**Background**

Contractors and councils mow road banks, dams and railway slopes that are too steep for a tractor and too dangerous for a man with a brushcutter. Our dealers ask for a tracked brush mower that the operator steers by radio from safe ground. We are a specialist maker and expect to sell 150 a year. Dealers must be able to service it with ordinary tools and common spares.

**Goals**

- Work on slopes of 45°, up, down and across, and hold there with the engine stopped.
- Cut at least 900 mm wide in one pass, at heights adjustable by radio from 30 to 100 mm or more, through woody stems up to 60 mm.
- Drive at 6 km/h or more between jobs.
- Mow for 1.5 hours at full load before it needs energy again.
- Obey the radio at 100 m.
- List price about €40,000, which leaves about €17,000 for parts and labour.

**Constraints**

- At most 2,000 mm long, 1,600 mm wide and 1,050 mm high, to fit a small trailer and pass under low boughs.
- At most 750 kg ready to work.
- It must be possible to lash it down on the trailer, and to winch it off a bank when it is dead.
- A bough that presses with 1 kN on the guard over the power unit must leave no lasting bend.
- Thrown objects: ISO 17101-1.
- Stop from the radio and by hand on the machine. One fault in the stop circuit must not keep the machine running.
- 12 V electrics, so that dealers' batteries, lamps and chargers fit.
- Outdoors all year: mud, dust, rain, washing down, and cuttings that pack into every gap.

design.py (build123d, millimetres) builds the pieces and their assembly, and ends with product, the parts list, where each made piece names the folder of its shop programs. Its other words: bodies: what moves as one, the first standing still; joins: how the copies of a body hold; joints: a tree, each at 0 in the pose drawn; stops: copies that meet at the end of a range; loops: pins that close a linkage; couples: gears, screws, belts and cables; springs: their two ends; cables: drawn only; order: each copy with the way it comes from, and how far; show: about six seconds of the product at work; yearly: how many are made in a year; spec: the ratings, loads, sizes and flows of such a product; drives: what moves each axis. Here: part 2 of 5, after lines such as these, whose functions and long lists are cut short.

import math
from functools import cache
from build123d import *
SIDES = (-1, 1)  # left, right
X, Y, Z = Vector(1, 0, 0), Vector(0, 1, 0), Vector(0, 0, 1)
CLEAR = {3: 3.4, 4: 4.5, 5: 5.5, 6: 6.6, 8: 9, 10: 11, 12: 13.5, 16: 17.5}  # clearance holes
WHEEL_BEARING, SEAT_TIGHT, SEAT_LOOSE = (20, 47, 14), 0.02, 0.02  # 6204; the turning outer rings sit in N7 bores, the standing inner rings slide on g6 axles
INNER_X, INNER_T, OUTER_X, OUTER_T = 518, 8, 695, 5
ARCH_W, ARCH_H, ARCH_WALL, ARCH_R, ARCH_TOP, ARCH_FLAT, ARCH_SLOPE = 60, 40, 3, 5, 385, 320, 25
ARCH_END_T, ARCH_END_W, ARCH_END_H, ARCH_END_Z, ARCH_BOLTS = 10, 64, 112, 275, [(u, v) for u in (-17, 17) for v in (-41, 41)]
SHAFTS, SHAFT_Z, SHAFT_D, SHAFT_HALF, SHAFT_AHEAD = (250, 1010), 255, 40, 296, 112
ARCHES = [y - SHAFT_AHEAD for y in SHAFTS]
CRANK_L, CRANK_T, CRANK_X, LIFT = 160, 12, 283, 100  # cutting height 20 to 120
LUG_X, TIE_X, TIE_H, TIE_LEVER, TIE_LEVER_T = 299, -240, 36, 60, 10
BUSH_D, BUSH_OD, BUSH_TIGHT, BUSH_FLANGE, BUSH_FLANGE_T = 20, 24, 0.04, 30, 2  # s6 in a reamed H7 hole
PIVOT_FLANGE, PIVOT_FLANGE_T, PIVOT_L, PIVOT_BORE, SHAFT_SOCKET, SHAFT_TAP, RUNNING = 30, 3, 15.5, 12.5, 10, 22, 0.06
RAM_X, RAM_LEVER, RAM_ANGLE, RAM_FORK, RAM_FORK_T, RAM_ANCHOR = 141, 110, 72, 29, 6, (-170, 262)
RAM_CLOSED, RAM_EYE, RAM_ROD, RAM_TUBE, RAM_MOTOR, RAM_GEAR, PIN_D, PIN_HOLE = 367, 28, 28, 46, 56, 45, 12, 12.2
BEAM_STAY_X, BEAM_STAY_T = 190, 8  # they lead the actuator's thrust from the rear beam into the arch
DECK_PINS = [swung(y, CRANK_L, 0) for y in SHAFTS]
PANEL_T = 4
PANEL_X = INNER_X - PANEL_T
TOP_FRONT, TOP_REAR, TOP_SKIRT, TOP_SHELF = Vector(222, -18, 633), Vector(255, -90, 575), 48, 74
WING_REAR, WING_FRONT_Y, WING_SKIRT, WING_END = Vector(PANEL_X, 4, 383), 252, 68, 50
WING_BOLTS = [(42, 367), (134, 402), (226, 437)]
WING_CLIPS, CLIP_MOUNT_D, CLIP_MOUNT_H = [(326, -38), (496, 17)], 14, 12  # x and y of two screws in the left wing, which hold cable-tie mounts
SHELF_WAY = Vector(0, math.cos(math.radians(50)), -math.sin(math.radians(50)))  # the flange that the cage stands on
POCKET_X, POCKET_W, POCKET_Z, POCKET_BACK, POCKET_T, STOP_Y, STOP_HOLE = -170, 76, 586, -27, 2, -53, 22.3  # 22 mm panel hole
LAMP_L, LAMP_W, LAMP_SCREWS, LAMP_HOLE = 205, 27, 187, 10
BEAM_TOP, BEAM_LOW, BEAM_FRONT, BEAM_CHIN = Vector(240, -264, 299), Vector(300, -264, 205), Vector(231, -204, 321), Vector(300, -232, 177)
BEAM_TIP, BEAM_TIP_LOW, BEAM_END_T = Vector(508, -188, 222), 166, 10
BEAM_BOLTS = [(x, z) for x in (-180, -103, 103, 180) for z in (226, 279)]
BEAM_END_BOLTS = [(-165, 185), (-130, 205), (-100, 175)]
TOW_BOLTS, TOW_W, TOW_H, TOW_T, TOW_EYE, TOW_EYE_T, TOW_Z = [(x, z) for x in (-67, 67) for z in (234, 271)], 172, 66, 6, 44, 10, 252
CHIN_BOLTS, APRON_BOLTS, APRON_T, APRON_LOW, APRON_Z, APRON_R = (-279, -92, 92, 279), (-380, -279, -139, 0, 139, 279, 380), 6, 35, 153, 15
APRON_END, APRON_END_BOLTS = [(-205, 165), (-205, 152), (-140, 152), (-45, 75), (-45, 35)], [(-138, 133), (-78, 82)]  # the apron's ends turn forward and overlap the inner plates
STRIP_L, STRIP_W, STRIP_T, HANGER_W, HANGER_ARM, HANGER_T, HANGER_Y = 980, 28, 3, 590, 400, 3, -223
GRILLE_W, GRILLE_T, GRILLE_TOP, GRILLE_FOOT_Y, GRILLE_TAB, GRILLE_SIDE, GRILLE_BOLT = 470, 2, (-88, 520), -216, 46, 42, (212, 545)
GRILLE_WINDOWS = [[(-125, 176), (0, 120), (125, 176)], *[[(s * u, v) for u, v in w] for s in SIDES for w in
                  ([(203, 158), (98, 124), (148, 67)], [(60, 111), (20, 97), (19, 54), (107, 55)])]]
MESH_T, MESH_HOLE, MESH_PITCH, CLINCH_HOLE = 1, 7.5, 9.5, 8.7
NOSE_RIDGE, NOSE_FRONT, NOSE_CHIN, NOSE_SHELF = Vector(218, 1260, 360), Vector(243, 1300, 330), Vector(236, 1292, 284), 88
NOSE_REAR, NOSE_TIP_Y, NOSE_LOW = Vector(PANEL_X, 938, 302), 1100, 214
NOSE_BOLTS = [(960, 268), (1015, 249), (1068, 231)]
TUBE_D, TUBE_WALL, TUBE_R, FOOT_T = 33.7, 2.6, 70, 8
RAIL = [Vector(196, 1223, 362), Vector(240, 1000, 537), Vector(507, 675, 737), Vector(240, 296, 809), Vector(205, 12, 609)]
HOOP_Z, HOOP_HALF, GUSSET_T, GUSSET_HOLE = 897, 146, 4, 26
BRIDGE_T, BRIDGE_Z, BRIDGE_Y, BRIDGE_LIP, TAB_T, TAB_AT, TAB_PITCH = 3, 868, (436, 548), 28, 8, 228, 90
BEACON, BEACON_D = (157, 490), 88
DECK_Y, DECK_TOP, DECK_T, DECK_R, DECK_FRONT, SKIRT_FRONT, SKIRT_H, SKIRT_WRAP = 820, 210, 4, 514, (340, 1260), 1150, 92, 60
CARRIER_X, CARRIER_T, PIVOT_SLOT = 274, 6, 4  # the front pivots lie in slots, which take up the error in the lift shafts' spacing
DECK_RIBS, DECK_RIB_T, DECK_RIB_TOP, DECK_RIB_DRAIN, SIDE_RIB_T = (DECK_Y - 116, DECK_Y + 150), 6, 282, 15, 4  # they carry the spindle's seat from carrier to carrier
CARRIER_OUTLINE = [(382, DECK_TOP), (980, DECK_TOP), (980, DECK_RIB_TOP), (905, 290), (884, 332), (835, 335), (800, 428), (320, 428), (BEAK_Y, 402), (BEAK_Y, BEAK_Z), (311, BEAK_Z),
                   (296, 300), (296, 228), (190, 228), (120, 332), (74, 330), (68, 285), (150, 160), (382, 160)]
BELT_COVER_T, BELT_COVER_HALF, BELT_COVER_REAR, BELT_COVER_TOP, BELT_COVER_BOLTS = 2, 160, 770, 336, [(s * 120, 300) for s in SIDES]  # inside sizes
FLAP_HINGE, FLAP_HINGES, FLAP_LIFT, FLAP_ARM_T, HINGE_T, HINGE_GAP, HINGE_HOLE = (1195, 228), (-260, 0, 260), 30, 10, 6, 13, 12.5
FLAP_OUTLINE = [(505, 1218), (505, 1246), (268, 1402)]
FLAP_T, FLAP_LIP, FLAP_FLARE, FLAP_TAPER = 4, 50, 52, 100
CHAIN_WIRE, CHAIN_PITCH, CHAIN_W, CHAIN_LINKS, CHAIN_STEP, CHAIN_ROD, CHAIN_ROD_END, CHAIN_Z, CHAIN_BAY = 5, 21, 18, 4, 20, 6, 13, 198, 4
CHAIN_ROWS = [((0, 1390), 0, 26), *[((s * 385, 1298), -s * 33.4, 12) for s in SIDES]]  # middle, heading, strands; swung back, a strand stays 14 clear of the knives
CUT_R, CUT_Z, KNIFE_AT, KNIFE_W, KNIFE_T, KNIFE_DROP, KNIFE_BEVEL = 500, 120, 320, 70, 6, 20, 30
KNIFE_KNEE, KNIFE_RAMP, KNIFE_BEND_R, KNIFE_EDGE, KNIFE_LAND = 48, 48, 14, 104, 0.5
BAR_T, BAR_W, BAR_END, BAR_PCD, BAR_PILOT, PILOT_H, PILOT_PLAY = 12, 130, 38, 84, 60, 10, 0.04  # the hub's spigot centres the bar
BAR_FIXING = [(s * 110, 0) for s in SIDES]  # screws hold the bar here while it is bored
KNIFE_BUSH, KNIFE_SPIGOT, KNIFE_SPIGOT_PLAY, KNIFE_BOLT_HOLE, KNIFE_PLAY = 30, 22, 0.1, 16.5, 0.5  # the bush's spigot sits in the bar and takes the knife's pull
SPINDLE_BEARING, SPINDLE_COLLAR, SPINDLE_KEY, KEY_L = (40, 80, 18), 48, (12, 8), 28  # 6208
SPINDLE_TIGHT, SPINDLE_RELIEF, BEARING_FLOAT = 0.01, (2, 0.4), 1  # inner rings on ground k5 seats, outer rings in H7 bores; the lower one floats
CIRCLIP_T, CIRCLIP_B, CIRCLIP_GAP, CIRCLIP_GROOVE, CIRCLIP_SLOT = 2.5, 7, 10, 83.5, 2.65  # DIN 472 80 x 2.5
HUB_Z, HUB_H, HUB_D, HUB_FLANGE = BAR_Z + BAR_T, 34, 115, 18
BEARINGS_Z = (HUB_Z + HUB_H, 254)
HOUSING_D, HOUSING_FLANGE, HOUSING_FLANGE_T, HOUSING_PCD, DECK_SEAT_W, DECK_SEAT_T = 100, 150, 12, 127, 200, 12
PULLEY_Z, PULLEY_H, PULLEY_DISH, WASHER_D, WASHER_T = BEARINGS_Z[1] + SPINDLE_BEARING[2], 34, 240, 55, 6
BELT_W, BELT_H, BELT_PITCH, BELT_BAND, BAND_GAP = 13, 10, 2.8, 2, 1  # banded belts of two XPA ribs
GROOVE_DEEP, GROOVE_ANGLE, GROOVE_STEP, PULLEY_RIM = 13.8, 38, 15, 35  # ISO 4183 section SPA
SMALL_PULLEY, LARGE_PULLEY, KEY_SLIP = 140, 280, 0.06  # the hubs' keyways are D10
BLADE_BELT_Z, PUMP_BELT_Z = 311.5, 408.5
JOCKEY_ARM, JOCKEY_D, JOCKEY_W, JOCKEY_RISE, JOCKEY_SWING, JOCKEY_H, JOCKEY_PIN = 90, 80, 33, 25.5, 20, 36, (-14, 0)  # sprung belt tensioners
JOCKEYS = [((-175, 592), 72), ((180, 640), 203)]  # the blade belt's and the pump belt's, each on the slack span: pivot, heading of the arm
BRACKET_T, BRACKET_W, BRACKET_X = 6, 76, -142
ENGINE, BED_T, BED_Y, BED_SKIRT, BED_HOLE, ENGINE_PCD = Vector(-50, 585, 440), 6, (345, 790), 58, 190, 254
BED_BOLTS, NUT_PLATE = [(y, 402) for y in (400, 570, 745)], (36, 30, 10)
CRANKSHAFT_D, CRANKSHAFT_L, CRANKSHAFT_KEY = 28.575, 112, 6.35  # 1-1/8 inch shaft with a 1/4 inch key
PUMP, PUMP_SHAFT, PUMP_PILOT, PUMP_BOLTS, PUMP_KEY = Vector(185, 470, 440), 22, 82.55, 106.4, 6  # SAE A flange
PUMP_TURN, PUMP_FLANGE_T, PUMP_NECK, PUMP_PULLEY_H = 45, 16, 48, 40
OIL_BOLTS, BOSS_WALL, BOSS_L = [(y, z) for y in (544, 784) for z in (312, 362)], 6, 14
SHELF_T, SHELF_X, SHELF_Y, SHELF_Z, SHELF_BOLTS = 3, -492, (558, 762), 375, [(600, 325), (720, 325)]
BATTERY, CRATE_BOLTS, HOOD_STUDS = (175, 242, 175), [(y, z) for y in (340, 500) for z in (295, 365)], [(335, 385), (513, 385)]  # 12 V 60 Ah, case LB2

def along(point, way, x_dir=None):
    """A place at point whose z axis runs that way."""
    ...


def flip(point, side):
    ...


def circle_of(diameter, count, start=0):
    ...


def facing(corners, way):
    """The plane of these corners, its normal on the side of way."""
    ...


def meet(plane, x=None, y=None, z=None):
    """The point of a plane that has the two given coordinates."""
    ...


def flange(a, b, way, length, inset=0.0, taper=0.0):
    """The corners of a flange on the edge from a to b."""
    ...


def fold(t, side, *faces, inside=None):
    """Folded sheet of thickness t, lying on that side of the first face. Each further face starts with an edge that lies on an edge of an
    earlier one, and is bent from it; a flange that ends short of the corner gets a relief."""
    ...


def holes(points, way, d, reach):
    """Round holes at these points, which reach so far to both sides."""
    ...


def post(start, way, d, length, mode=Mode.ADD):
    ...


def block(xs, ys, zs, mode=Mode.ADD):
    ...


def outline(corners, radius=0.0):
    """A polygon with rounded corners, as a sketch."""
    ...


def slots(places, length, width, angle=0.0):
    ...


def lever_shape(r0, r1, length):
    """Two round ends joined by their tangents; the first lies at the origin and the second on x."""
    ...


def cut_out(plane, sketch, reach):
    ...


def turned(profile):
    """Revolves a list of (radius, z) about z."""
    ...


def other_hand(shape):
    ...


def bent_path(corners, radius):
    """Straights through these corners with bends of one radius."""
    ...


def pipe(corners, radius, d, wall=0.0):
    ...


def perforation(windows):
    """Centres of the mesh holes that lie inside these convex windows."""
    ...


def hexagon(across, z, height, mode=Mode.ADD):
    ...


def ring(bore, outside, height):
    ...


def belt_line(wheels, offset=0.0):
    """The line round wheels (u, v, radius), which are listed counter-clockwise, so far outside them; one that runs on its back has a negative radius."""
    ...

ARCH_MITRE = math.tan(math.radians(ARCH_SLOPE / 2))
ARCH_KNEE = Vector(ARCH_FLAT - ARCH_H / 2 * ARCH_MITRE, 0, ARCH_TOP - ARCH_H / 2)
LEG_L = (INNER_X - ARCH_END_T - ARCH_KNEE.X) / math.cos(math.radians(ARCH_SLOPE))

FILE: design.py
def arch_tube(start, end, start_slope, end_slope):
    """Box tube along x; each end leans by its slope toward the top."""
    with BuildPart() as part:
        with BuildSketch(Plane.YZ):
            RectangleRounded(ARCH_W, ARCH_H, ARCH_R)
            RectangleRounded(ARCH_W - 2 * ARCH_WALL, ARCH_H - 2 * ARCH_WALL, ARCH_R - ARCH_WALL, mode=Mode.SUBTRACT)
        extrude(amount=2 * ARCH_FLAT, both=True)
        split(bisect_by=Plane((start, 0, 0), z_dir=(1, 0, -start_slope)))
        split(bisect_by=Plane((end, 0, 0), z_dir=(-1, 0, end_slope)))
    return part.part


def make_arch_tube():
    return arch_tube(-ARCH_KNEE.X, ARCH_KNEE.X, -ARCH_MITRE, ARCH_MITRE)


def make_arch_leg():
    return arch_tube(0, LEG_L, -ARCH_MITRE, -math.tan(math.radians(ARCH_SLOPE)))


def make_arch_end():
    with BuildPart() as part:
        with BuildSketch():
            RectangleRounded(ARCH_END_W, ARCH_END_H, 6)
        extrude(amount=ARCH_END_T)
        holes(ARCH_BOLTS, Z, 10, ARCH_END_T)
        holes([(0, 0)], Z, 12.5, ARCH_END_T)  # vents the tube while it is welded and coated
    return part.part


def make_shaft_lug():
    """The lift shaft's axis is the origin."""
    face, under = ARCH_W / 2 - SHAFT_AHEAD, ARCH_TOP - ARCH_H - SHAFT_Z
    with BuildPart() as part:
        with BuildSketch():
            Polygon((face - 30, under), (face - 30, under - 16), (-20, -18), (23, 14), (face + 22, under + 34), (face, under + 34), (face, under), align=None)
            Circle(28)
            Circle(BUSH_OD / 2, mode=Mode.SUBTRACT)
        extrude(amount=CRANK_T)
    return part.part


def make_lift_shaft():
    with BuildPart() as part:
        Cylinder(SHAFT_D / 2, 2 * SHAFT_HALF)
        ends = [(0, 0, s * SHAFT_HALF) for s in SIDES]
        holes(ends, Z, BUSH_D, SHAFT_SOCKET)
        holes(ends, Z, 12, SHAFT_SOCKET + SHAFT_TAP)
    return part.part


def lever(length, t, r, hole):
    with BuildPart() as part:
        extrude(lever_shape(30, r, length), amount=t)
        holes([(0, 0)], Z, SHAFT_D + 0.4, t)
        holes([(length, 0)], Z, hole, t)
    return part.part


def make_lift_crank():
    return lever(CRANK_L, CRANK_T, 22, BUSH_OD)


def make_tie_lever():
    return lever(TIE_LEVER, TIE_LEVER_T, 19, PIVOT_BORE)


def make_actuator_lever():
    return lever(RAM_LEVER, RAM_FORK_T, 15, PIN_HOLE)


def make_tie_rod():
    length = SHAFTS[1] - SHAFTS[0]
    with BuildPart() as part:
        with BuildSketch():
            Rectangle(length, TIE_H, align=(Align.MIN, Align.CENTER))
            with Locations((0, 0), (length, 0)):
                Circle(21)
                Circle(BUSH_OD / 2, mode=Mode.SUBTRACT)
        extrude(amount=CRANK_T)
    return part.part


def sleeve_profile(d, length, flange_d, flange_t):
    """Outside of a flanged sleeve, from its small end at z = 0."""
    return [(d / 2 - 0.5, 0), (d / 2, 0.5), (d / 2, length), (flange_d / 2, length), (flange_d / 2, length + flange_t)]


def flanged_sleeve(bore, *sizes):
    profile = sleeve_profile(*sizes)
    with BuildPart() as part:
        turned([(bore / 2, 0), *profile, (bore / 2, profile[-1][1])])
    return part.part


PIVOT_SLEEVE = (BUSH_D - RUNNING, PIVOT_L, PIVOT_FLANGE, PIVOT_FLANGE_T)
SHAFT_SLEEVE = (BUSH_D - RUNNING, PIVOT_L + SHAFT_SOCKET, PIVOT_FLANGE, PIVOT_FLANGE_T)


def make_pivot_sleeve():
    return flanged_sleeve(PIVOT_BORE, *PIVOT_SLEEVE)


def make_shaft_sleeve():
    return flanged_sleeve(PIVOT_BORE, *SHAFT_SLEEVE)


RAM_GRIP, FLAP_GRIP, CLIP_GROOVE = RAM_FORK + 2 * RAM_FORK_T + 0.8, HINGE_GAP + 2 * HINGE_T + 0.8, (8, 1.1)


def clevis_pin(grip):
    """The head bears on z = 0; the clip's groove begins at z = grip."""
    r, groove, end = PIN_D / 2, grip + CLIP_GROOVE[1], grip + 5
    with BuildPart() as part:
        turned([(0, -4), (r + 3, -4), (r + 3, 0), (r, 0), (r, grip), (CLIP_GROOVE[0] / 2, grip), (CLIP_GROOVE[0] / 2, groove), (r, groove), (r, end - 1), (r - 1, end), (0, end)])
    return part.part


def make_actuator_pin():
    return clevis_pin(RAM_GRIP)


def make_flap_pin():
    return clevis_pin(FLAP_GRIP)


def make_actuator():
    """The rear eye is the origin, its pin lies along y and the rod along z."""
    low, top = RAM_EYE / 2 + 4, RAM_CLOSED - 40
    with BuildPart() as part:
        extrude(Location((0, 0, low)) * slots([(-RAM_MOTOR / 2, 0)], 2 * RAM_MOTOR + 6, RAM_MOTOR + 6), amount=RAM_GEAR)
        block((-RAM_EYE / 2, RAM_EYE / 2), (-RAM_EYE / 2, RAM_EYE / 2), (0, low))
        post((0, -RAM_EYE / 2, 0), Y, RAM_EYE, RAM_EYE)
        post((0, 0, low), Z, RAM_TUBE, top - low)
        post((-RAM_MOTOR, 0, low), Z, RAM_MOTOR - 4, RAM_GEAR + 92)
        post((0, 0, low + RAM_GEAR), Z, RAM_ROD + 0.3, top, Mode.SUBTRACT)
        holes([(0, 0, 0)], Y, PIN_HOLE, RAM_EYE)
    return part.part


def make_actuator_rod():
    with BuildPart() as part:
        post((0, 0, RAM_ROD / 2), -Z, RAM_ROD, RAM_CLOSED + RAM_ROD / 2 - RAM_EYE / 2 - 4 - RAM_GEAR)
        holes([(0, 0, 0)], Y, PIN_HOLE, RAM_ROD)
    return part.part


# ---- Rear arch ----

def across(a, b):
    """The face between the edge a, b and its mirror image."""
    return [flip(a, -1), a, b, flip(b, -1)]


TOP_PLANE = facing(across(TOP_FRONT, TOP_REAR), Z)
WING_PLANE = facing([TOP_FRONT, TOP_REAR, WING_REAR], Z)
WING_FRONT = meet(WING_PLANE, x=PANEL_X, y=WING_FRONT_Y)
WING_BACK = facing([TOP_REAR, WING_REAR, WING_REAR - Z], -Y)
SHELF_PLANE = facing(across(TOP_FRONT, TOP_FRONT + SHELF_WAY), Z)
NOSE_PLANE = facing([NOSE_RIDGE, NOSE_FRONT, NOSE_REAR], Z)
NOSE_TIP = meet(NOSE_PLANE, x=PANEL_X, y=NOSE_TIP_Y)
NOSE_CHEEK = facing([NOSE_FRONT, NOSE_TIP, NOSE_CHIN], Y)


def lamp_on(plane, start, distance, below):
    """The place of a lamp on a panel's outside, so far along the plane's edge and below it."""
    down = plane.z_dir.cross(plane.x_dir)
    return Plane(start + plane.x_dir * distance + down * math.copysign(below, -down.Z) + plane.z_dir * PANEL_T, x_dir=plane.x_dir, z_dir=plane.z_dir)


AMBER_LAMP = Plane((0, TOP_REAR.Y - PANEL_T, TOP_REAR.Z - 25), x_dir=X, z_dir=-Y)
RED_LAMP, WHITE_LAMP = lamp_on(WING_BACK, TOP_REAR, 122, 25), lamp_on(NOSE_CHEEK, NOSE_FRONT, 125, 23)
ISOLATOR = lamp_on(WING_BACK, TOP_REAR, 250, 32)
CLIP_PLACES = [along(flip(meet(WING_PLANE, x=x, y=y), -1), flip(WING_PLANE.z_dir, -1)) for x, y in WING_CLIPS]


def lamp_holes(plane):
    holes([plane.from_local_coords((s * LAMP_SCREWS / 2, 0)) for s in SIDES], plane.z_dir, 4, PANEL_T + 1)
    holes([plane.origin], plane.z_dir, LAMP_HOLE, PANEL_T + 1)


def through(a, b, plane, height=0.0):
    """Where the line from a to b passes at that height over a plane."""
    return a + (b - a) * (((plane.origin - a).dot(plane.z_dir) + height) / (b - a).dot(plane.z_dir))


NOSE_SHELF_PLANE = Plane(NOSE_RIDGE, x_dir=X, z_dir=Z)
REAR_FOOT = Plane(through(RAIL[3], RAIL[4], SHELF_PLANE, PANEL_T + FOOT_T / 2) - SHELF_PLANE.z_dir * (FOOT_T / 2), x_dir=X, z_dir=SHELF_PLANE.z_dir)
FRONT_FOOT = Plane(through(RAIL[1], RAIL[0], NOSE_SHELF_PLANE, PANEL_T + FOOT_T / 2) - Z * (FOOT_T / 2), x_dir=X, z_dir=Z)
REAR_FOOT_BOLTS, FRONT_FOOT_BOLTS = [(-38, 0), (-62, 0)], [(-36, 16), (-36, -18)]
FOOT_SLOT, FOOT_SLOT_TURN = 70, 90 + math.degrees(math.atan2(RAIL[1].X - RAIL[0].X, RAIL[0].Y - RAIL[1].Y))


def foot_bolts(plane, places):
    return [flip(plane.from_local_coords(p), s) for s in SIDES for p in places]


POCKET_SILL = meet(TOP_PLANE, x=POCKET_X, z=POCKET_Z + 0.1)


def make_rear_top_panel():
    top = across(TOP_FRONT, TOP_REAR)
    with BuildPart() as part:
        add(fold(PANEL_T, Z, top, flange(top[2], top[3], -Z, TOP_SKIRT), flange(top[0], top[1], SHELF_WAY, TOP_SHELF, taper=-12)))
        half, long = POCKET_W / 2 - 2, (meet(TOP_PLANE, x=POCKET_X, y=POCKET_BACK) - POCKET_SILL).length - 1
        cut_out(Plane(POCKET_SILL, x_dir=X, z_dir=TOP_PLANE.z_dir), outline([(-half, 2), (half, 2), (half, long), (-half, long)], 4), PANEL_T + 1)
        lamp_holes(AMBER_LAMP)
        holes([(s * GRILLE_BOLT[0], TOP_REAR.Y, GRILLE_BOLT[1]) for s in SIDES], Y, CLEAR[6], PANEL_T + 1)
        holes(foot_bolts(REAR_FOOT, REAR_FOOT_BOLTS), REAR_FOOT.z_dir, CLEAR[8], PANEL_T + 1)
    return part.part


def make_right_rear_wing():
    rim = (WING_FRONT - TOP_FRONT).normalized()
    end_way = X.cross(WING_REAR - WING_FRONT)
    with BuildPart() as part:
        add(fold(PANEL_T, Z, [TOP_FRONT, TOP_REAR, WING_REAR, WING_FRONT],
                 [TOP_REAR, WING_REAR, WING_REAR - WING_BACK.x_dir * 3 - Z * 44, WING_REAR - WING_BACK.x_dir * 52 - Z * WING_SKIRT, TOP_REAR - Z * (WING_SKIRT - 8)],
                 flange(WING_REAR + (WING_FRONT - WING_REAR).normalized() * 10, WING_FRONT, end_way, WING_END),
                 flange(TOP_FRONT + rim * 90, WING_FRONT - rim * 2, WING_PLANE.z_dir.cross(rim) * 0.3 - WING_PLANE.z_dir, 34, taper=30)))
        holes([(PANEL_X, *p) for p in WING_BOLTS], X, CLEAR[10], PANEL_T + 1)
        lamp_holes(RED_LAMP)
    return part.part


def make_left_rear_wing():
    with BuildPart() as part:
        add(other_hand(make_right_rear_wing()))
        holes([flip(ISOLATOR.origin, -1)], flip(ISOLATOR.z_dir, -1), 18.5, PANEL_T + 1)
        holes([place.position for place in CLIP_PLACES], flip(WING_PLANE.z_dir, -1), CLEAR[4], PANEL_T + 1)
    return part.part


def make_tie_mount():
    with BuildPart() as part:
        post((0, 0, 0), -Z, CLIP_MOUNT_D, CLIP_MOUNT_H)
        block((-CLIP_MOUNT_D, CLIP_MOUNT_D), (-2.6, 2.6), (1.5 - CLIP_MOUNT_H, 3.5 - CLIP_MOUNT_H), Mode.SUBTRACT)  # the tie's slot
        holes([(0, 0)], Z, 4, 7.5)
    return part.part


def make_stop_pocket():
    xs = [POCKET_X + s * POCKET_W / 2 for s in SIDES]
    rear, top = POCKET_SILL.Y, meet(TOP_PLANE, x=0, y=POCKET_BACK).Z - 0.1
    floor = [Vector(xs[0], rear, POCKET_Z), Vector(xs[1], rear, POCKET_Z), Vector(xs[1], POCKET_BACK, POCKET_Z), Vector(xs[0], POCKET_BACK, POCKET_Z)]
    cheeks = [[Vector(x, rear + 9, POCKET_Z), Vector(x, POCKET_BACK - 0.5, POCKET_Z), *[meet(TOP_PLANE, x=x, y=y) - Z * 0.1 for y in (POCKET_BACK - 0.5, rear + 9)]] for x in xs]
    with BuildPart() as part:
        add(fold(POCKET_T, -Z, floor, flange(floor[2], floor[3], Z, top - POCKET_Z, inset=0.5), *cheeks))
        holes([(POCKET_X, STOP_Y, POCKET_Z)], Z, STOP_HOLE, POCKET_T + 1)
    return part.part


def make_stop_body():
    with BuildPart() as part:  # 22 mm emergency stop with two contact blocks
        turned([(0, -20), (11, -20), (11, 0), (14.75, 0), (14.75, 11), (8, 11), (8, 20), (0, 20)])
    return part.part


def make_stop_head():
    with BuildPart() as part:
        turned([(0, 20), (18, 20), (20, 23), (20, 32), (17, 36), (9, 39), (0, 39)])
    return part.part


def make_stop_contacts():
    with BuildPart() as part:
        post((0, 0, -POCKET_T), -Z, 29, 6)
        block((-15, 15), (-18, 18), (-47, -POCKET_T - 6))
        holes([(0, 0, 0)], Z, 22, 20)
    return part.part


def make_lamp_base():
    with BuildPart() as part:
        extrude(slots([(0, 0)], LAMP_L, LAMP_W), amount=6)
        holes([(s * LAMP_SCREWS / 2, 0) for s in SIDES], Z, CLEAR[4], 6)
    return part.part


def make_lamp_lens():
    with BuildPart() as part:
        with BuildSketch(Plane.XY.offset(6)):
            RectangleRounded(LAMP_SCREWS - 26, LAMP_W - 6, 5)
        extrude(amount=7, taper=15)
        block((-1, 1), (-LAMP_W, LAMP_W), (11, 14), Mode.SUBTRACT)
    return part.part


def make_isolator():
    with BuildPart() as part:  # battery switch with its key
        turned([(0, -PANEL_T - 26), (13, -PANEL_T - 26), (13, -PANEL_T), (9, -PANEL_T), (9, 14), (7, 14), (7, 50), (5, 53), (0, 53)])
    return part.part


def make_isolator_nut():
    with BuildPart() as part:
        hexagon(24, 0, 6)
        holes([(0, 0)], Z, 18, 6)
    return part.part


# ---- Rear beam, apron and grille ----

BEAM_Y = BEAM_TOP.Y - PANEL_T
BEAM_DECK = facing(across(BEAM_TOP, BEAM_FRONT), Z)
CHIN = facing(across(BEAM_LOW, BEAM_CHIN), -Z)
CHIN_WAY = (BEAM_CHIN - BEAM_LOW).normalized()
CHIN_POINTS = [Vector(x, BEAM_LOW.Y, BEAM_LOW.Z) + CHIN_WAY * 24 for x in CHIN_BOLTS]
GRILLE_FEET = [meet(BEAM_DECK.offset(PANEL_T), x=s * GRILLE_BOLT[0], y=GRILLE_FOOT_Y - 21) for s in SIDES]


def make_rear_beam():
    face = across(BEAM_TOP, BEAM_LOW)
    with BuildPart() as part:
        add(fold(PANEL_T, -Y, face, across(BEAM_TOP, BEAM_FRONT), across(BEAM_LOW, BEAM_CHIN)))
        holes([(x, BEAM_Y, z) for x, z in BEAM_BOLTS + TOW_BOLTS], Y, CLEAR[10], PANEL_T + 1)
        holes(CHIN_POINTS, CHIN.z_dir, CLEAR[6], PANEL_T + 1)
        holes(GRILLE_FEET, BEAM_DECK.z_dir, CLINCH_HOLE, PANEL_T + 1)
    return part.part


BEAM_SWEEP, BEAM_WING = facing([BEAM_TOP, BEAM_LOW, BEAM_TIP], -Y), facing([BEAM_TOP, BEAM_TIP, BEAM_FRONT], Z)


def make_right_beam_wing():
    low = meet(BEAM_SWEEP, x=BEAM_TIP.X, z=BEAM_TIP_LOW)
    top = [BEAM_TOP, BEAM_TIP, *[meet(BEAM_WING, x=x, y=y) for x, y in ((BEAM_TIP.X, -120), (478, -112), (466, -66))], BEAM_FRONT]
    with BuildPart() as part:
        add(fold(PANEL_T, -Y, [BEAM_TOP, BEAM_LOW, low, BEAM_TIP], top, flange(BEAM_LOW, low, CHIN_WAY, 30, inset=8, taper=8)))
        split(bisect_by=Plane.YZ.offset(INNER_X), keep=Keep.BOTTOM)
    return part.part


def make_left_beam_wing():
    return other_hand(make_right_beam_wing())


def make_beam_end():
    """It closes the wing of the beam, whose edges it meets."""
    tips = [meet(BEAM_SWEEP, x=BEAM_TIP.X, z=BEAM_TIP_LOW), BEAM_TIP, meet(BEAM_WING, x=BEAM_TIP.X, y=-120)]
    low, high, front = [(p.Y, p.Z) for p in tips]
    with BuildPart() as part:
        extrude(outline([(low[0] + 0.1, low[1]), (high[0] + 0.1, high[1] - 0.1), (front[0], front[1] - 0.1), (-82, 215), (-82, 155), (-170, 155)], 5), amount=BEAM_END_T)
        holes(BEAM_END_BOLTS, Z, 10, BEAM_END_T)
    return part.part


BACKING_T = 10


def make_backing_plate():
    with BuildPart() as part:
        extrude(outline([(-200, 212), (200, 212), (200, 293), (-200, 293)], 8), amount=BACKING_T)
        holes(BEAM_BOLTS + TOW_BOLTS, Z, 10, BACKING_T)
    return part.part


def make_beam_stay():
    root, rear, under = BEAM_TOP.Y + BACKING_T, ARCHES[0] - ARCH_W / 2, ARCH_TOP - ARCH_H
    with BuildPart() as part:
        extrude(outline([(root, 228), (rear + 52, under - 20), (rear + 52, under), (rear, under), (rear, under + 17), (root, 282)]), amount=BEAM_STAY_T)
    return part.part


def make_actuator_lug():
    root = BEAM_TOP.Y + BACKING_T
    y, z = RAM_ANCHOR
    with BuildPart() as part:
        with BuildSketch():
            Polygon((root, 222), (y + 3, z - 14), (y + 3, z + 14), (root, 288), align=None)
            with Locations(RAM_ANCHOR):
                Circle(15)
                Circle(PIN_HOLE / 2, mode=Mode.SUBTRACT)
        extrude(amount=RAM_FORK_T)
    return part.part


def make_tow_plate():
    with BuildPart() as part:
        with BuildSketch():
            with Locations((0, TOW_Z)):
                RectangleRounded(TOW_W, TOW_H, 14)
        extrude(amount=TOW_T)
        holes(TOW_BOLTS, Z, CLEAR[10], TOW_T)
    return part.part


def make_tow_eye():
    with BuildPart() as part:
        extrude(outline([(-54, 0), (-54, -14), (-30, -TOW_EYE), (30, -TOW_EYE), (54, -14), (54, 0)]), amount=TOW_EYE_T)
        cut_out(Plane.XY, slots([(0, -21)], 44, 20), TOW_EYE_T)
    return part.part


def make_apron_hanger():
    knee = through(BEAM_LOW, BEAM_CHIN, Plane((0, HANGER_Y, 0), z_dir=Y))
    half, low, shoulder = HANGER_W / 2, knee.Z - 32, knee.Z - 8  # the arms pass under the lips of the beam's wings
    seat = [Vector(s * half, p.Y, p.Z) for s, p in ((-1, knee), (1, knee), (1, BEAM_LOW + CHIN_WAY * 9), (-1, BEAM_LOW + CHIN_WAY * 9))]
    with BuildPart() as part:
        add(fold(HANGER_T, Y, seat, [seat[0], seat[1], *[Vector(x, HANGER_Y, z) for x, z in (
            (half, shoulder), (HANGER_ARM, shoulder), (HANGER_ARM, low), (-HANGER_ARM, low), (-HANGER_ARM, shoulder), (-half, shoulder))]]))
        holes(CHIN_POINTS, CHIN.z_dir, CLEAR[6], HANGER_T + 1)
        holes([(x, HANGER_Y, APRON_Z) for x in APRON_BOLTS], Y, CLEAR[8], HANGER_T + 1)
    return part.part


def make_rubber_apron():
    """Cut from flat sheet; its ends are bent forward along the inner plates."""
    rear, inside = HANGER_Y - APRON_T, INNER_X - APRON_T
    with BuildPart() as part:
        extrude(Location(Plane.YZ.offset(-INNER_X)) * outline([(rear, APRON_LOW), (rear, APRON_Z + 12), *APRON_END]), amount=2 * INNER_X)
        fillet(part.edges().filter_by(Axis.Z).group_by(Axis.Y)[0], APRON_R + APRON_T)
        cut_out(Plane.XY, outline([(-inside, HANGER_Y), (inside, HANGER_Y), (inside, 0), (-inside, 0)], APRON_R), 2 * APRON_Z)
        holes([(x, HANGER_Y, APRON_Z) for x in APRON_BOLTS], Y, CLEAR[8], APRON_T + 1)
        holes([(s * INNER_X, *p) for s in SIDES for p in APRON_END_BOLTS], X, CLEAR[8], APRON_T + 1)
    return part.part


def make_apron_strip():
    with BuildPart() as part:
        with BuildSketch():
            RectangleRounded(STRIP_L, STRIP_W, 3)
        extrude(amount=STRIP_T)
        holes([(x, 0) for x in APRON_BOLTS], Z, CLEAR[8], STRIP_T)
    return part.part


GRILLE_ROOT = meet(BEAM_DECK.offset(PANEL_T), x=0, y=GRILLE_FOOT_Y)
GRILLE_RISE = Vector(0, *GRILLE_TOP) - GRILLE_ROOT
GRILLE = Plane(GRILLE_ROOT, x_dir=X, z_dir=X.cross(GRILLE_RISE))


def make_rear_grille():
    half, high, spot = GRILLE_W / 2, GRILLE_RISE.length, lambda u, v: GRILLE.from_local_coords((u, v))
    right = [(half - GRILLE_TAB, 20), (half - GRILLE_TAB, 0), (half, 0), (half, high), (half - GRILLE_TAB, high), (half - GRILLE_TAB - 8, high - 24)]
    face = [spot(*p) for p in right + [(-u, v) for u, v in right[::-1]]]
    tabs = [flange(spot(s * (half - GRILLE_TAB), v), spot(s * half, v), way, length) for s in SIDES for v, way,
            length in ((0, BEAM_TOP - BEAM_FRONT + X * (BEAM_FRONT.X - BEAM_TOP.X), 37), (high, Z, 39))]
    sides = [flange(spot(s * half, 22), spot(s * half, 178), -GRILLE.z_dir, GRILLE_SIDE, taper=8) for s in SIDES]
    with BuildPart() as part:
        add(fold(GRILLE_T, GRILLE.z_dir, face, *tabs, *sides))
        for window in GRILLE_WINDOWS:
            cut_out(GRILLE, outline(window, 2), GRILLE_T + 1)
        holes(GRILLE_FEET, BEAM_DECK.z_dir, CLEAR[6], GRILLE_T + 1)
        holes([(s * GRILLE_BOLT[0], GRILLE_TOP[0], GRILLE_BOLT[1]) for s in SIDES], Y, CLINCH_HOLE, GRILLE_T + 1)
    return part.part


def mesh(corners, windows):
    """Perforated where the windows in front of it are."""
    with BuildPart() as part:
        with BuildSketch():
            add(Face(outline(corners, 5).face().outer_wire(), [Wire.make_circle(MESH_HOLE / 2, Plane(p)) for p in perforation(windows)]))
        extrude(amount=MESH_T)
    return part.part


def make_grille_mesh():
    return mesh([(-218, 38), (218, 38), (218, 192), (-218, 192)], GRILLE_WINDOWS)


# ---- Nose arch ----

def make_nose_panel():
    top = across(NOSE_RIDGE, NOSE_FRONT)
    with BuildPart() as part:
        add(fold(PANEL_T, Z, top, across(NOSE_FRONT, NOSE_CHIN), flange(top[0], top[1], -Y, NOSE_SHELF, taper=-34)))
        holes(foot_bolts(FRONT_FOOT, FRONT_FOOT_BOLTS), Z, CLEAR[8], PANEL_T + 1)
        for s in SIDES:
            cut_out(Plane(flip(FRONT_FOOT.origin, s)), slots([(0, 3)], FOOT_SLOT - 14, TUBE_D + 6, 90), PANEL_T + 1)
    return part.part


def make_right_nose_wing():
    rim = (NOSE_REAR - NOSE_RIDGE).normalized()
    low = through(NOSE_CHIN, NOSE_CHIN + NOSE_TIP - NOSE_FRONT, Plane((0, 0, NOSE_LOW), z_dir=Z))
    with BuildPart() as part:
        add(fold(PANEL_T, Z, [NOSE_RIDGE, NOSE_FRONT, NOSE_TIP, NOSE_REAR],
                 [NOSE_FRONT, NOSE_TIP, meet(NOSE_CHEEK, x=PANEL_X - 10, z=NOSE_LOW), low, NOSE_CHIN],
                 [NOSE_REAR, NOSE_TIP + (NOSE_REAR - NOSE_TIP).normalized() * 11, Vector(PANEL_X, 1084, NOSE_LOW), Vector(PANEL_X, 1050, NOSE_LOW), Vector(PANEL_X, NOSE_REAR.Y, 252)],
                 flange(NOSE_RIDGE + rim * 130, NOSE_REAR - rim * 50, -Z, 30, taper=10)))
        holes([(PANEL_X, *p) for p in NOSE_BOLTS], X, CLEAR[8], PANEL_T + 1)
        lamp_holes(WHITE_LAMP)
    return part.part


def make_left_nose_wing():
    return other_hand(make_right_nose_wing())


# ---- Cage and bridge ----

RAIL_LINE = [through(RAIL[1], RAIL[0], FRONT_FOOT, -7), *RAIL[1:4], REAR_FOOT.origin + REAR_FOOT.z_dir * (FOOT_T / 2)]
RAIL_CROWN = bent_path(RAIL_LINE, TUBE_R).edges().filter_by(GeomType.CIRCLE).sort_by(Axis.Y)[0]
SADDLE, SADDLE_WAY = RAIL_CROWN.position_at(0.5), RAIL_CROWN.tangent_at(0.5)
HOOP_KNEE = Vector(HOOP_HALF, SADDLE.Y, HOOP_Z)
HOOP_LEG = (HOOP_KNEE - SADDLE).normalized()
HOOP_LINE = [flip(SADDLE + HOOP_LEG * 7, -1), flip(HOOP_KNEE, -1), HOOP_KNEE, SADDLE + HOOP_LEG * 7]
COPE_D = 34


def make_right_rail():
    with BuildPart() as part:
        pipe(RAIL_LINE, TUBE_R, TUBE_D, TUBE_WALL)
    return part.part


def make_left_rail():
    return other_hand(make_right_rail())


def make_hoop():
    with BuildPart() as part:
        pipe(HOOP_LINE, TUBE_R, TUBE_D, TUBE_WALL)
        for s in SIDES:
            holes([flip(SADDLE, s)], flip(SADDLE_WAY, s), COPE_D, TUBE_D)
    return part.part


RAIL_REAR = (RAIL_LINE[4] - RAIL_LINE[3]).normalized()
GUSSET = Plane(RAIL_LINE[3], x_dir=RAIL_REAR, z_dir=RAIL_REAR.cross(HOOP_KNEE - HOOP_LEG * 35 - RAIL_LINE[3]))


def make_gusset():
    """Between the rail, which runs along x, and the leg of the hoop."""
    a, b = (GUSSET.to_local_coords(SADDLE + HOOP_LEG * k) for k in (38, 104))
    off = Vector((b - a).Y, -(b - a).X).normalized() * (TUBE_D / 2 + 0.1)
    corners = [Vector(a.X, a.Y) + off, Vector(b.X, b.Y) + off, Vector(84, TUBE_D / 2 + 0.1), Vector(26, TUBE_D / 2 + 0.1)]
    with BuildPart() as part:
        extrude(outline(corners), amount=GUSSET_T / 2, both=True)
        holes([(22, 46)], Z, GUSSET_HOLE, GUSSET_T)
    return part.part


def make_rear_foot():
    with BuildPart() as part:
        extrude(outline([(-76, -26), (28, -26), (28, 26), (-76, 26)], 10), amount=FOOT_T)
        holes([(0, 0)], Z, TUBE_D + 1.5, FOOT_T)
        holes(REAR_FOOT_BOLTS, Z, CLEAR[8], FOOT_T)
    return part.part


def make_front_foot():
    with BuildPart() as part:
        extrude(outline([(-52, -42), (30, -42), (30, 42), (-52, 42)], 10), amount=FOOT_T)
        with BuildSketch():
            SlotOverall(FOOT_SLOT, TUBE_D + 0.2, rotation=FOOT_SLOT_TURN - 180)
        extrude(amount=FOOT_T, mode=Mode.SUBTRACT)
        holes(FRONT_FOOT_BOLTS, Z, CLEAR[8], FOOT_T)
    return part.part


RAIL_SIDE = (RAIL[2] - RAIL[3]).normalized()
SLOPE_UP = RAIL_SIDE.cross(Vector(222, 490, BRIDGE_Z - 4) - RAIL[3]).normalized()
TAB = Plane(RAIL[3] + RAIL_SIDE * TAB_AT, x_dir=RAIL_SIDE, z_dir=SLOPE_UP)  # y runs up the bridge
TAB_BOLTS = [(s * TAB_PITCH / 2, 36) for s in SIDES]


def make_bridge_tab():
    with BuildPart() as part:
        extrude(outline([(-72, TUBE_D / 2 + 0.1), (72, TUBE_D / 2 + 0.1), (60, 52), (-60, 52)]), amount=TAB_T / 2, both=True)
        holes(TAB_BOLTS, Z, 8, TAB_T)
    return part.part


BEACON_SCREWS = [Vector(BEACON[0] + s * 28, BEACON[1], BRIDGE_Z) for s in SIDES]


def make_bridge():
    slope = TAB.offset(TAB_T / 2)
    rear, front = (meet(slope, y=y, z=BRIDGE_Z) for y in BRIDGE_Y)
    top = across(rear, front)
    leg = [rear, front, slope.from_local_coords((104, 22)), slope.from_local_coords((-78, 22))]
    lips = [flange(a, b, -Z, BRIDGE_LIP, inset=4, taper=14) for a, b in (top[0:2], top[2:4])]
    with BuildPart() as part:
        add(fold(BRIDGE_T, Z, top, leg, [flip(p, -1) for p in leg], *lips))
        for s in SIDES:
            holes([flip(slope.from_local_coords(p), s) for p in TAB_BOLTS], flip(slope.z_dir, s), CLEAR[8], BRIDGE_T + 1)
        holes(BEACON_SCREWS, Z, CLEAR[5], BRIDGE_T + 1)
        holes([(*BEACON, BRIDGE_Z)], Z, LAMP_HOLE, BRIDGE_T + 1)
    return part.part


def make_beacon_base():
    with BuildPart() as part:
        turned([(0, 0), (BEACON_D / 2 + 5, 0), (BEACON_D / 2 + 5, 6), (BEACON_D / 2, 13), (0, 13)])
        holes([(s * 28, 0) for s in SIDES], Z, 5, 11)
    return part.part


def make_beacon_lens():
    with BuildPart() as part:
        post((0, 0, 13), Z, BEACON_D - 2, 24)
    return part.part


def make_beacon_cap():
    with BuildPart() as part:
        turned([(0, 37), (BEACON_D / 2, 37), (BEACON_D / 2, 41), (BEACON_D / 2 - 5, 45), (0, 45)])
    return part.part


# ---- Deck, flap and cutter ----

def make_deck_top():
    """The spindle's axis is the origin."""
    side, (x, y) = SKIRT_FRONT - DECK_Y, DECK_FRONT
    with BuildPart() as part:
        with BuildSketch():
            with BuildLine():
                ThreePointArc((-DECK_R, 0), (0, -DECK_R), (DECK_R, 0))
                Polyline((DECK_R, 0), (DECK_R, side), (x, y - DECK_Y), (-x, y - DECK_Y), (-DECK_R, side), (-DECK_R, 0))
            make_face()
            Circle(HOUSING_FLANGE / 2, mode=Mode.SUBTRACT)
        extrude(amount=DECK_T)
    return part.part


def make_deck_skirt():
    """Straight beside the track and rolled behind the blade; turned over, it is the other side's."""
    with BuildPart() as part:
        with BuildSketch(Plane.XZ):
            with Locations((DECK_R - DECK_T / 2, 0)):
                Rectangle(DECK_T, SKIRT_H)
        revolve(axis=Axis((0, 0, 0), -Z), revolution_arc=SKIRT_WRAP)
        block((DECK_R - DECK_T, DECK_R), (0, SKIRT_FRONT - DECK_Y), (-SKIRT_H / 2, SKIRT_H / 2))
    return part.part


HOUSING_BOLTS = circle_of(HOUSING_PCD, 6)


def make_spindle_seat():
    """It reaches from rib to rib; the spindle's axis is the origin."""
    with BuildPart() as part:
        block((-DECK_SEAT_W / 2, DECK_SEAT_W / 2), (DECK_RIBS[0] + DECK_RIB_T - DECK_Y, DECK_RIBS[1] - DECK_Y), (0, DECK_SEAT_T))
        holes([(0, 0)], Z, HOUSING_D + 0.5, DECK_SEAT_T)
        holes(HOUSING_BOLTS, Z, 10, DECK_SEAT_T)
    return part.part


def rib_outline(start, end, *top):
    """The lower corners are cut away, for the welds that cross there and for water."""
    return outline([(start + DECK_RIB_DRAIN, DECK_TOP), (end - DECK_RIB_DRAIN, DECK_TOP), (end, DECK_TOP + DECK_RIB_DRAIN), (end, DECK_RIB_TOP), *top, (start, DECK_RIB_TOP),
                    (start, DECK_TOP + DECK_RIB_DRAIN)])


def make_rear_rib():
    with BuildPart() as part:
        extrude(rib_outline(-CARRIER_X, CARRIER_X), amount=DECK_RIB_T)
    return part.part


def make_front_rib():
    """Its two ears hold the belt cover."""
    ears = [p for x, z in BELT_COVER_BOLTS[::-1] for p in ((x + 22, DECK_RIB_TOP), (x + 12, z + 14), (x - 12, z + 14), (x - 22, DECK_RIB_TOP))]
    with BuildPart() as part:
        extrude(rib_outline(-CARRIER_X, CARRIER_X, *ears), amount=DECK_RIB_T)
        holes(BELT_COVER_BOLTS, Z, 6, DECK_RIB_T)
    return part.part


def make_side_rib():
    with BuildPart() as part:
        extrude(rib_outline(DECK_RIBS[0] + DECK_RIB_T, DECK_RIBS[1]), amount=SIDE_RIB_T)
    return part.part


BELT_COVER_FRONT = DECK_RIBS[1] + DECK_RIB_T

def make_belt_cover():
    """It stands on the ribs, and draws out forward between the arch and the lift shaft."""
    top = across(Vector(BELT_COVER_HALF, BELT_COVER_REAR, BELT_COVER_TOP), Vector(BELT_COVER_HALF, BELT_COVER_FRONT, BELT_COVER_TOP))
    with BuildPart() as part:
        add(fold(BELT_COVER_T, Z, top, *[flange(a, b, -Z, BELT_COVER_TOP - DECK_RIB_TOP, inset=0.3) for a, b in (top[1:3], top[2:4], (top[3], top[0]))]))
        holes([(x, BELT_COVER_FRONT, z) for x, z in BELT_COVER_BOLTS], Y, CLEAR[6], BELT_COVER_T + 1)
    return part.part


JOCKEY_PLACES = [along((*pivot, z - s * JOCKEY_RISE), Z * s, X.rotate(Axis.Z, heading)) for (pivot, heading), z, s in zip(JOCKEYS, (BLADE_BELT_Z, PUMP_BELT_Z), (1, -1))]
JOCKEY_ROLLERS = [place * Location((JOCKEY_ARM, 0, JOCKEY_RISE)) for place in JOCKEY_PLACES]


def jockey_holes(place, t):
    """For a tensioner's bolt, and for the pin that keeps its base from turning."""
    holes([place.position], Z, CLEAR[10], t + 1)
    holes([(place * Location(JOCKEY_PIN)).position], Z, CLEAR[6], t + 1)


def make_tensioner_bracket():
    _, y, z = JOCKEY_PLACES[0].position - Z * BRACKET_T
    top = [Vector(x, y + s * BRACKET_W / 2, z) for x, s in ((BRACKET_X, -1), (BRACKET_X, 1), (-CARRIER_X, 1), (-CARRIER_X, -1))]
    with BuildPart() as part:
        add(fold(BRACKET_T, Z, top, flange(top[0], top[1], -Z, z - DECK_TOP)))
        jockey_holes(JOCKEY_PLACES[0], BRACKET_T)
    return part.part


def carrier(taps):
    with BuildPart() as part:
        extrude(outline(CARRIER_OUTLINE), amount=CARRIER_T)
        holes(BED_BOLTS, Z, CLEAR[10], CARRIER_T)
        cut_out(Plane.XY, slots([(545, DECK_TOP + 22)], 260, 20), CARRIER_T)  # cuttings are washed out here; no hand passes
        holes(DECK_PINS[:1], Z, PIVOT_BORE, CARRIER_T)
        cut_out(Plane.XY, slots(DECK_PINS[1:], PIVOT_BORE + PIVOT_SLOT, PIVOT_BORE), CARRIER_T)
        holes(taps, Z, 6, CARRIER_T)
    return part.part


def make_left_carrier():
    return carrier(CRATE_BOLTS + SHELF_BOLTS)


def make_right_carrier():
    return carrier(OIL_BOLTS)


def make_hinge_lug():
    foot = DECK_TOP - FLAP_HINGE[1]
    with BuildPart() as part:
        with BuildSketch():
            Polygon((-28, foot), (18, foot), (13, 0), (-10, 8), align=None)
            Circle(13)
            Circle(HINGE_HOLE / 2, mode=Mode.SUBTRACT)
        extrude(amount=HINGE_T)
    return part.part


def make_flap_arm():
    """Its heel meets the deck when the flap is fully lifted."""
    plate, lift = DECK_TOP + FLAP_T - FLAP_HINGE[1], math.radians(FLAP_LIFT)
    heel = (FLAP_HINGE[1] - DECK_TOP - 4 * math.cos(lift)) / math.sin(lift)
    with BuildPart() as part:
        with BuildSketch():
            Polygon((-heel, -4), (0, -12), (24, plate), (120, plate), (116, plate + 8), (2, 13), (-heel, 5), align=None)
            Circle(13.5)
            Circle(HINGE_HOLE / 2, mode=Mode.SUBTRACT)
        extrude(amount=FLAP_ARM_T)
    return part.part


def make_front_flap():
    right = [Vector(x, y, DECK_TOP + FLAP_T) for x, y in FLAP_OUTLINE]
    top = right + [flip(p, -1) for p in right[::-1]]
    flare = math.radians(FLAP_FLARE)
    lips = []
    for a, b, first, last in ((top[1], top[2], -FLAP_TAPER, 8), (top[2], top[3], 8, 8), (top[3], top[4], 8, -FLAP_TAPER)):
        edge = (b - a).normalized()
        way = (edge.cross(Z) * math.cos(flare) + Z * math.sin(flare)) * FLAP_LIP
        lips.append([a + edge * 2.5, b - edge * 2.5, b + way + edge * last, a + way - edge * first])
    with BuildPart() as part:
        add(fold(FLAP_T, -Z, top, *lips))
    return part.part


CHAIN_TAB_T = 4


def row_place(row):
    """The middle of a chain rod, with z along the rod and y up."""
    (x, y), heading, _ = row
    way = Vector(1, 0).rotate(Axis.Z, heading)
    return along((x, y, CHAIN_Z), way, Z.cross(way))


def row_half(row):
    return row[2] * CHAIN_STEP / 2


def tab_places(row):
    """A tab outside each end of the row, and one after every few strands."""
    ends = [s * (row_half(row) + CHAIN_TAB_T / 2) for s in SIDES]
    between = range(CHAIN_BAY + row[2] % CHAIN_BAY // 2, row[2] - CHAIN_BAY + 1, CHAIN_BAY)
    return [row_place(row) * Location((0, 0, u)) for u in ends + [k * CHAIN_STEP - row_half(row) for k in between]]


def make_chain_tab():
    with BuildPart() as part:
        with BuildSketch():
            Rectangle(18, DECK_TOP - CHAIN_Z, align=(Align.CENTER, Align.MIN))
            Circle(9)
            Circle(CLEAR[6] / 2, mode=Mode.SUBTRACT)
        extrude(amount=CHAIN_TAB_T / 2, both=True)
    return part.part


def chain_rod(row):
    with BuildPart() as part:
        Cylinder(CHAIN_ROD / 2, 2 * (row_half(row) + CHAIN_ROD_END))
    return part.part


def make_long_chain_rod():
    return chain_rod(CHAIN_ROWS[0])


def make_short_chain_rod():
    return chain_rod(CHAIN_ROWS[1])


def make_chain():
    """DIN 5685-A 5 x 21, hanging along -y from a rod on the z axis."""
    r = (CHAIN_W - CHAIN_WIRE) / 2
    straight = CHAIN_PITCH + CHAIN_WIRE - 2 * r
    with BuildPart() as link:
        path = slots([(0, 0)], straight + 2 * r, 2 * r, 90).face().outer_wire()
        with BuildSketch(Plane(path.position_at(0), z_dir=path.tangent_at(0))):
            Circle(CHAIN_WIRE / 2)
        sweep(path=path)
    links = [link.part.moved(Location((0, (CHAIN_ROD - CHAIN_PITCH) / 2 - k * (CHAIN_PITCH - 0.1), 0), (0, 90 * (k % 2), 0))) for k in range(CHAIN_LINKS)]
    return Compound(links)


SPINDLE_Z = (HUB_Z - PILOT_H + 1, PULLEY_Z + PULLEY_H - 1)
SPINDLE_KEYS = (HUB_Z + HUB_H / 2, PULLEY_Z + PULLEY_H / 2)
SPINDLE_TAP, KEYWAY_DEEP, HUB_KEYWAY = 34, 5, 23.3
SHOULDERS = (BEARINGS_Z[0] + SPINDLE_BEARING[2], BEARINGS_Z[1])
HOUSING_Z = (HUB_Z + HUB_FLANGE + 3, PULLEY_Z + 8)  # the lower end shrouds the hub against wire and twine


def spindle(stock):
    """With so much left on the seats for grinding."""
    r, (low, high), collar, (wide, deep) = (SPINDLE_BEARING[0] + SPINDLE_TIGHT) / 2 + stock, SPINDLE_Z, SPINDLE_COLLAR / 2, SPINDLE_RELIEF
    relief, (under, over) = SPINDLE_BEARING[0] / 2 - deep, SHOULDERS
    with BuildPart() as part:
        turned([(0, low), (r - stock - 1, low), (r, low + 1 + stock), (r, under - wide), (relief, under - wide), (relief, under), (collar, under), (collar, over), (relief, over),
                (relief, over + wide), (r, over + wide), (r, high - 1 - stock), (r - stock - 1, high), (0, high)])
        holes([(0, 0, z) for z in SPINDLE_Z], Z, 16, SPINDLE_TAP)
        extrude(Location(Plane.YZ.offset(SPINDLE_BEARING[0] / 2 - KEYWAY_DEEP)) * slots([(0, z) for z in SPINDLE_KEYS], KEY_L, SPINDLE_KEY[0], 90), amount=10, mode=Mode.SUBTRACT)
    return part.part


def make_spindle():
    return spindle(0)


def make_spindle_housing():
    """The upper bearing is held between a shoulder and a circlip."""
    r, (low, high), seat, flange_z = (SPINDLE_BEARING[1] + SEAT_LOOSE) / 2, HOUSING_Z, HOUSING_D / 2, DECK_TOP + DECK_SEAT_T
    groove, clear = CIRCLIP_GROOVE / 2, SHOULDERS[0] + BEARING_FLOAT
    with BuildPart() as part:
        turned([(r + 1, low), (seat - 1, low), (seat, low + 1), (seat, flange_z), (HOUSING_FLANGE / 2, flange_z), (HOUSING_FLANGE / 2, flange_z + HOUSING_FLANGE_T),
                (seat, flange_z + HOUSING_FLANGE_T), (seat, high), (r + 1, high), (r, high - 1), (r, PULLEY_Z + CIRCLIP_SLOT), (groove, PULLEY_Z + CIRCLIP_SLOT), (groove, PULLEY_Z),
                (r, PULLEY_Z), (r, SHOULDERS[1]), (r - 4, SHOULDERS[1]), (r - 4, clear), (r, clear), (r, low + 1)])
        holes([(u, v, flange_z) for u, v in HOUSING_BOLTS], Z, CLEAR[10], HOUSING_FLANGE_T)
    return part.part


def keyway(width, to, height):
    block((0, to), (-(width + KEY_SLIP) / 2, (width + KEY_SLIP) / 2), (-height, height), Mode.SUBTRACT)


BAR_BOLTS, SLIP = circle_of(BAR_PCD, 4, 45), 0.06


def make_blade_hub():
    r, pilot = (SPINDLE_BEARING[0] + SLIP) / 2, (BAR_PILOT - PILOT_PLAY) / 2
    with BuildPart() as part:
        turned([(r, -PILOT_H), (pilot - 1, -PILOT_H), (pilot, 1 - PILOT_H), (pilot, 0), (HUB_D / 2, 0), (HUB_D / 2, HUB_FLANGE), (34, HUB_FLANGE), (34, HUB_H - 3), (26, HUB_H - 3),
                (26, HUB_H), (r, HUB_H)])
        keyway(SPINDLE_KEY[0], HUB_KEYWAY, HUB_H)
        holes(BAR_BOLTS, Z, 12, HUB_FLANGE)
    return part.part


def make_clamp_washer():
    with BuildPart() as part:
        add(ring(CLEAR[16], WASHER_D, WASHER_T))
    return part.part


def blade_bar(pilot):
    with BuildPart() as part:
        with BuildSketch():
            add(lever_shape(BAR_W / 2, BAR_END, KNIFE_AT))
            add(lever_shape(BAR_W / 2, BAR_END, KNIFE_AT), rotation=180)
            Circle(pilot / 2, mode=Mode.SUBTRACT)
        extrude(amount=BAR_T)
        holes(BAR_BOLTS, Z, CLEAR[12], BAR_T)
        holes(BAR_FIXING, Z, CLEAR[6], BAR_T)
        holes([(s * KNIFE_AT, 0) for s in SIDES], Z, KNIFE_SPIGOT, BAR_T)
    return part.part


def make_blade_bar():
    with BuildPart() as part:
        add(blade_bar(BAR_PILOT))
        with Locations((0, 0, BAR_T)):
            CounterSinkHole(BAR_PILOT / 2, BAR_PILOT / 2 + 1, BAR_T, 90)
    return part.part


KNIFE_TIP = math.sqrt(CUT_R ** 2 - (KNIFE_W / 2) ** 2) - KNIFE_AT


def make_knife_blank():
    half, ramp_end = KNIFE_W / 2, KNIFE_KNEE + KNIFE_RAMP
    run = lambda x0, z0, x1, z1: [(x0, -half, z0), (x0, half, z0), (x1, half, z1), (x1, -half, z1)]
    root = [(KNIFE_KNEE, -half), (KNIFE_KNEE, half), (-20, half), (-half, 20), (-half, -20), (-20, -half)]
    with BuildPart() as part:
        add(fold(KNIFE_T, Z, root, run(KNIFE_KNEE, 0, ramp_end, -KNIFE_DROP), run(ramp_end, -KNIFE_DROP, KNIFE_TIP, -KNIFE_DROP), inside=KNIFE_BEND_R))
        holes([(0, 0)], Z, KNIFE_BUSH + 0.5, KNIFE_T)
    return part.part


def make_knife():
    low, half = KNIFE_LAND - KNIFE_DROP, KNIFE_W / 2
    with BuildPart() as part:
        add(make_knife_blank())
        bevel = outline([(-half, low), (-half + 12, low + 12 * math.tan(math.radians(KNIFE_BEVEL))), (-half, low + 12)])
        extrude(Location(Plane.YZ.offset(KNIFE_EDGE)) * bevel, amount=KNIFE_TIP, mode=Mode.SUBTRACT)
    return part.part


KNIFE_SLEEVE = (KNIFE_BUSH, KNIFE_T + KNIFE_PLAY, 50, 5)


def make_knife_bush():
    """Its shoulder is z = 0; the spigot points along -z."""
    spigot, (_, *journal) = (KNIFE_SPIGOT - KNIFE_SPIGOT_PLAY) / 2, sleeve_profile(*KNIFE_SLEEVE)
    with BuildPart() as part:
        turned([(KNIFE_BOLT_HOLE / 2, -PILOT_H), (spigot - 0.5, -PILOT_H), (spigot, 0.5 - PILOT_H), (spigot, 0), (KNIFE_BUSH / 2 - 0.5, 0), *journal, (KNIFE_BOLT_HOLE / 2, journal[-1][1])])
    return part.part


def vees(pitch_d, z, deep, over=0):
    """The flanks of both grooves or ribs about the height z, from so far over the rim to so deep under it; each from its lower edge to its upper."""
    rim, slope = pitch_d / 2 + BELT_PITCH, math.tan(math.radians(GROOVE_ANGLE / 2))
    return [[(rim + rise, z + s * GROOVE_STEP / 2 + side * (BELT_W / 2 + rise * slope)) for rise, side in ((over, -1), (-deep, -1), (-deep, 1), (over, 1))] for s in SIDES]


def pulley_rim(pitch_d, z):
    rim, (lower, upper) = pitch_d / 2 + BELT_PITCH, vees(pitch_d, z, GROOVE_DEEP)
    return [(rim, z - PULLEY_RIM / 2), *lower, *upper, (rim, z + PULLEY_RIM / 2)]


def pulley(pitch_d, bore, boss, height, key_w, key_to, dish=()):
    """The boss's end is z = 0 and the rim's outer face z = height; dish: the diameter of a recess in that face, and the height of its floor."""
    r = (bore + SLIP) / 2
    face = [(dish[0] / 2, height), (dish[0] / 2, dish[1]), (r, dish[1])] if dish else [(r, height)]
    with BuildPart() as part:
        turned([(r + 0.5, 0), (boss / 2, 0), (boss / 2, height - PULLEY_RIM), *pulley_rim(pitch_d, height - PULLEY_RIM / 2), *face, (r, 0.5)])
        keyway(key_w, key_to, height)
    return part.part


BLADE_PULLEY = (LARGE_PULLEY, SPINDLE_BEARING[0], 52, BLADE_BELT_Z + PULLEY_RIM / 2 - PULLEY_Z, SPINDLE_KEY[0], HUB_KEYWAY)
CRANK_PULLEY = (SMALL_PULLEY, CRANKSHAFT_D, 48, PUMP_PULLEY_H, CRANKSHAFT_KEY, 17.4)
PUMP_PULLEY = (SMALL_PULLEY, PUMP_SHAFT, 48, PUMP_PULLEY_H, PUMP_KEY, 13.8)
PULLEYS_TOP = PUMP_BELT_Z - PULLEY_RIM / 2 + PUMP_PULLEY_H


def make_blade_pulley():
    return pulley(*BLADE_PULLEY, (PULLEY_DISH, PULLEY_H))


def make_crank_pulley():
    return pulley(*CRANK_PULLEY)


def make_pump_pulley():
    return pulley(*PUMP_PULLEY)


def v_belt(driven, pitch_d, roller):
    """From the crankshaft round the driven pulley, with a tensioner's roller on its back."""
    back = BELT_PITCH + BAND_GAP + BELT_BAND
    path = Wire(belt_line([(ENGINE.X, ENGINE.Y, SMALL_PULLEY / 2), (*driven, pitch_d / 2), (roller.position.X, roller.position.Y, -JOCKEY_D / 2 - back)]))
    way, (lower, upper) = path.tangent_at(0), vees(0, 0, BELT_H, BAND_GAP)
    with BuildPart() as part:
        sweep(along(path.position_at(0), -way, way.cross(Z)) * outline([*lower, *upper, (back, upper[-1][1]), (back, lower[0][1])]), path)
    return part.part


JOCKEY_HUB, JOCKEY_TIP, JOCKEY_FOOT, JOCKEY_AXLE, JOCKEY_UNDER = 30, 16, 40, 17, JOCKEY_RISE - JOCKEY_W / 2


def make_tensioner_base():
    """It stands on z = 0, and its cup holds the torsion spring; the arm, which lies along x, swings back as far as the peg."""
    flank = math.degrees(math.acos((JOCKEY_HUB - JOCKEY_TIP) / JOCKEY_ARM))
    peg = Vector(JOCKEY_HUB + 4, -25).rotate(Axis.Z, flank + JOCKEY_SWING)
    with BuildPart() as part:
        post((0, 0, 0), Z, JOCKEY_FOOT, JOCKEY_H)
        post((0, 0, JOCKEY_UNDER), Z, 2 * JOCKEY_HUB, JOCKEY_H - JOCKEY_UNDER)
        extrude(along((0, 0, JOCKEY_UNDER), Z, peg) * lever_shape(20, 6, peg.length), amount=10)
        post(peg + Z, Z, 8, JOCKEY_UNDER)
        post(JOCKEY_PIN, -Z, 6, 5)
        holes([(0, 0)], Z, CLEAR[10], JOCKEY_H)
    return part.part


def make_tensioner_arm():
    with BuildPart() as part:
        extrude(Location((0, 0, 1)) * lever_shape(JOCKEY_HUB, JOCKEY_TIP, JOCKEY_ARM), amount=JOCKEY_UNDER - 1.2)
        post((JOCKEY_ARM, 0, 1), Z, JOCKEY_AXLE, JOCKEY_UNDER + JOCKEY_W)
        post((JOCKEY_ARM, 0, JOCKEY_UNDER + JOCKEY_W + 0.2), Z, 26, 3)
        holes([(0, 0)], Z, JOCKEY_FOOT + 0.1, JOCKEY_H)
    return part.part


def make_tensioner_roller():
    return ring(JOCKEY_AXLE + 0.1, JOCKEY_D, JOCKEY_W)
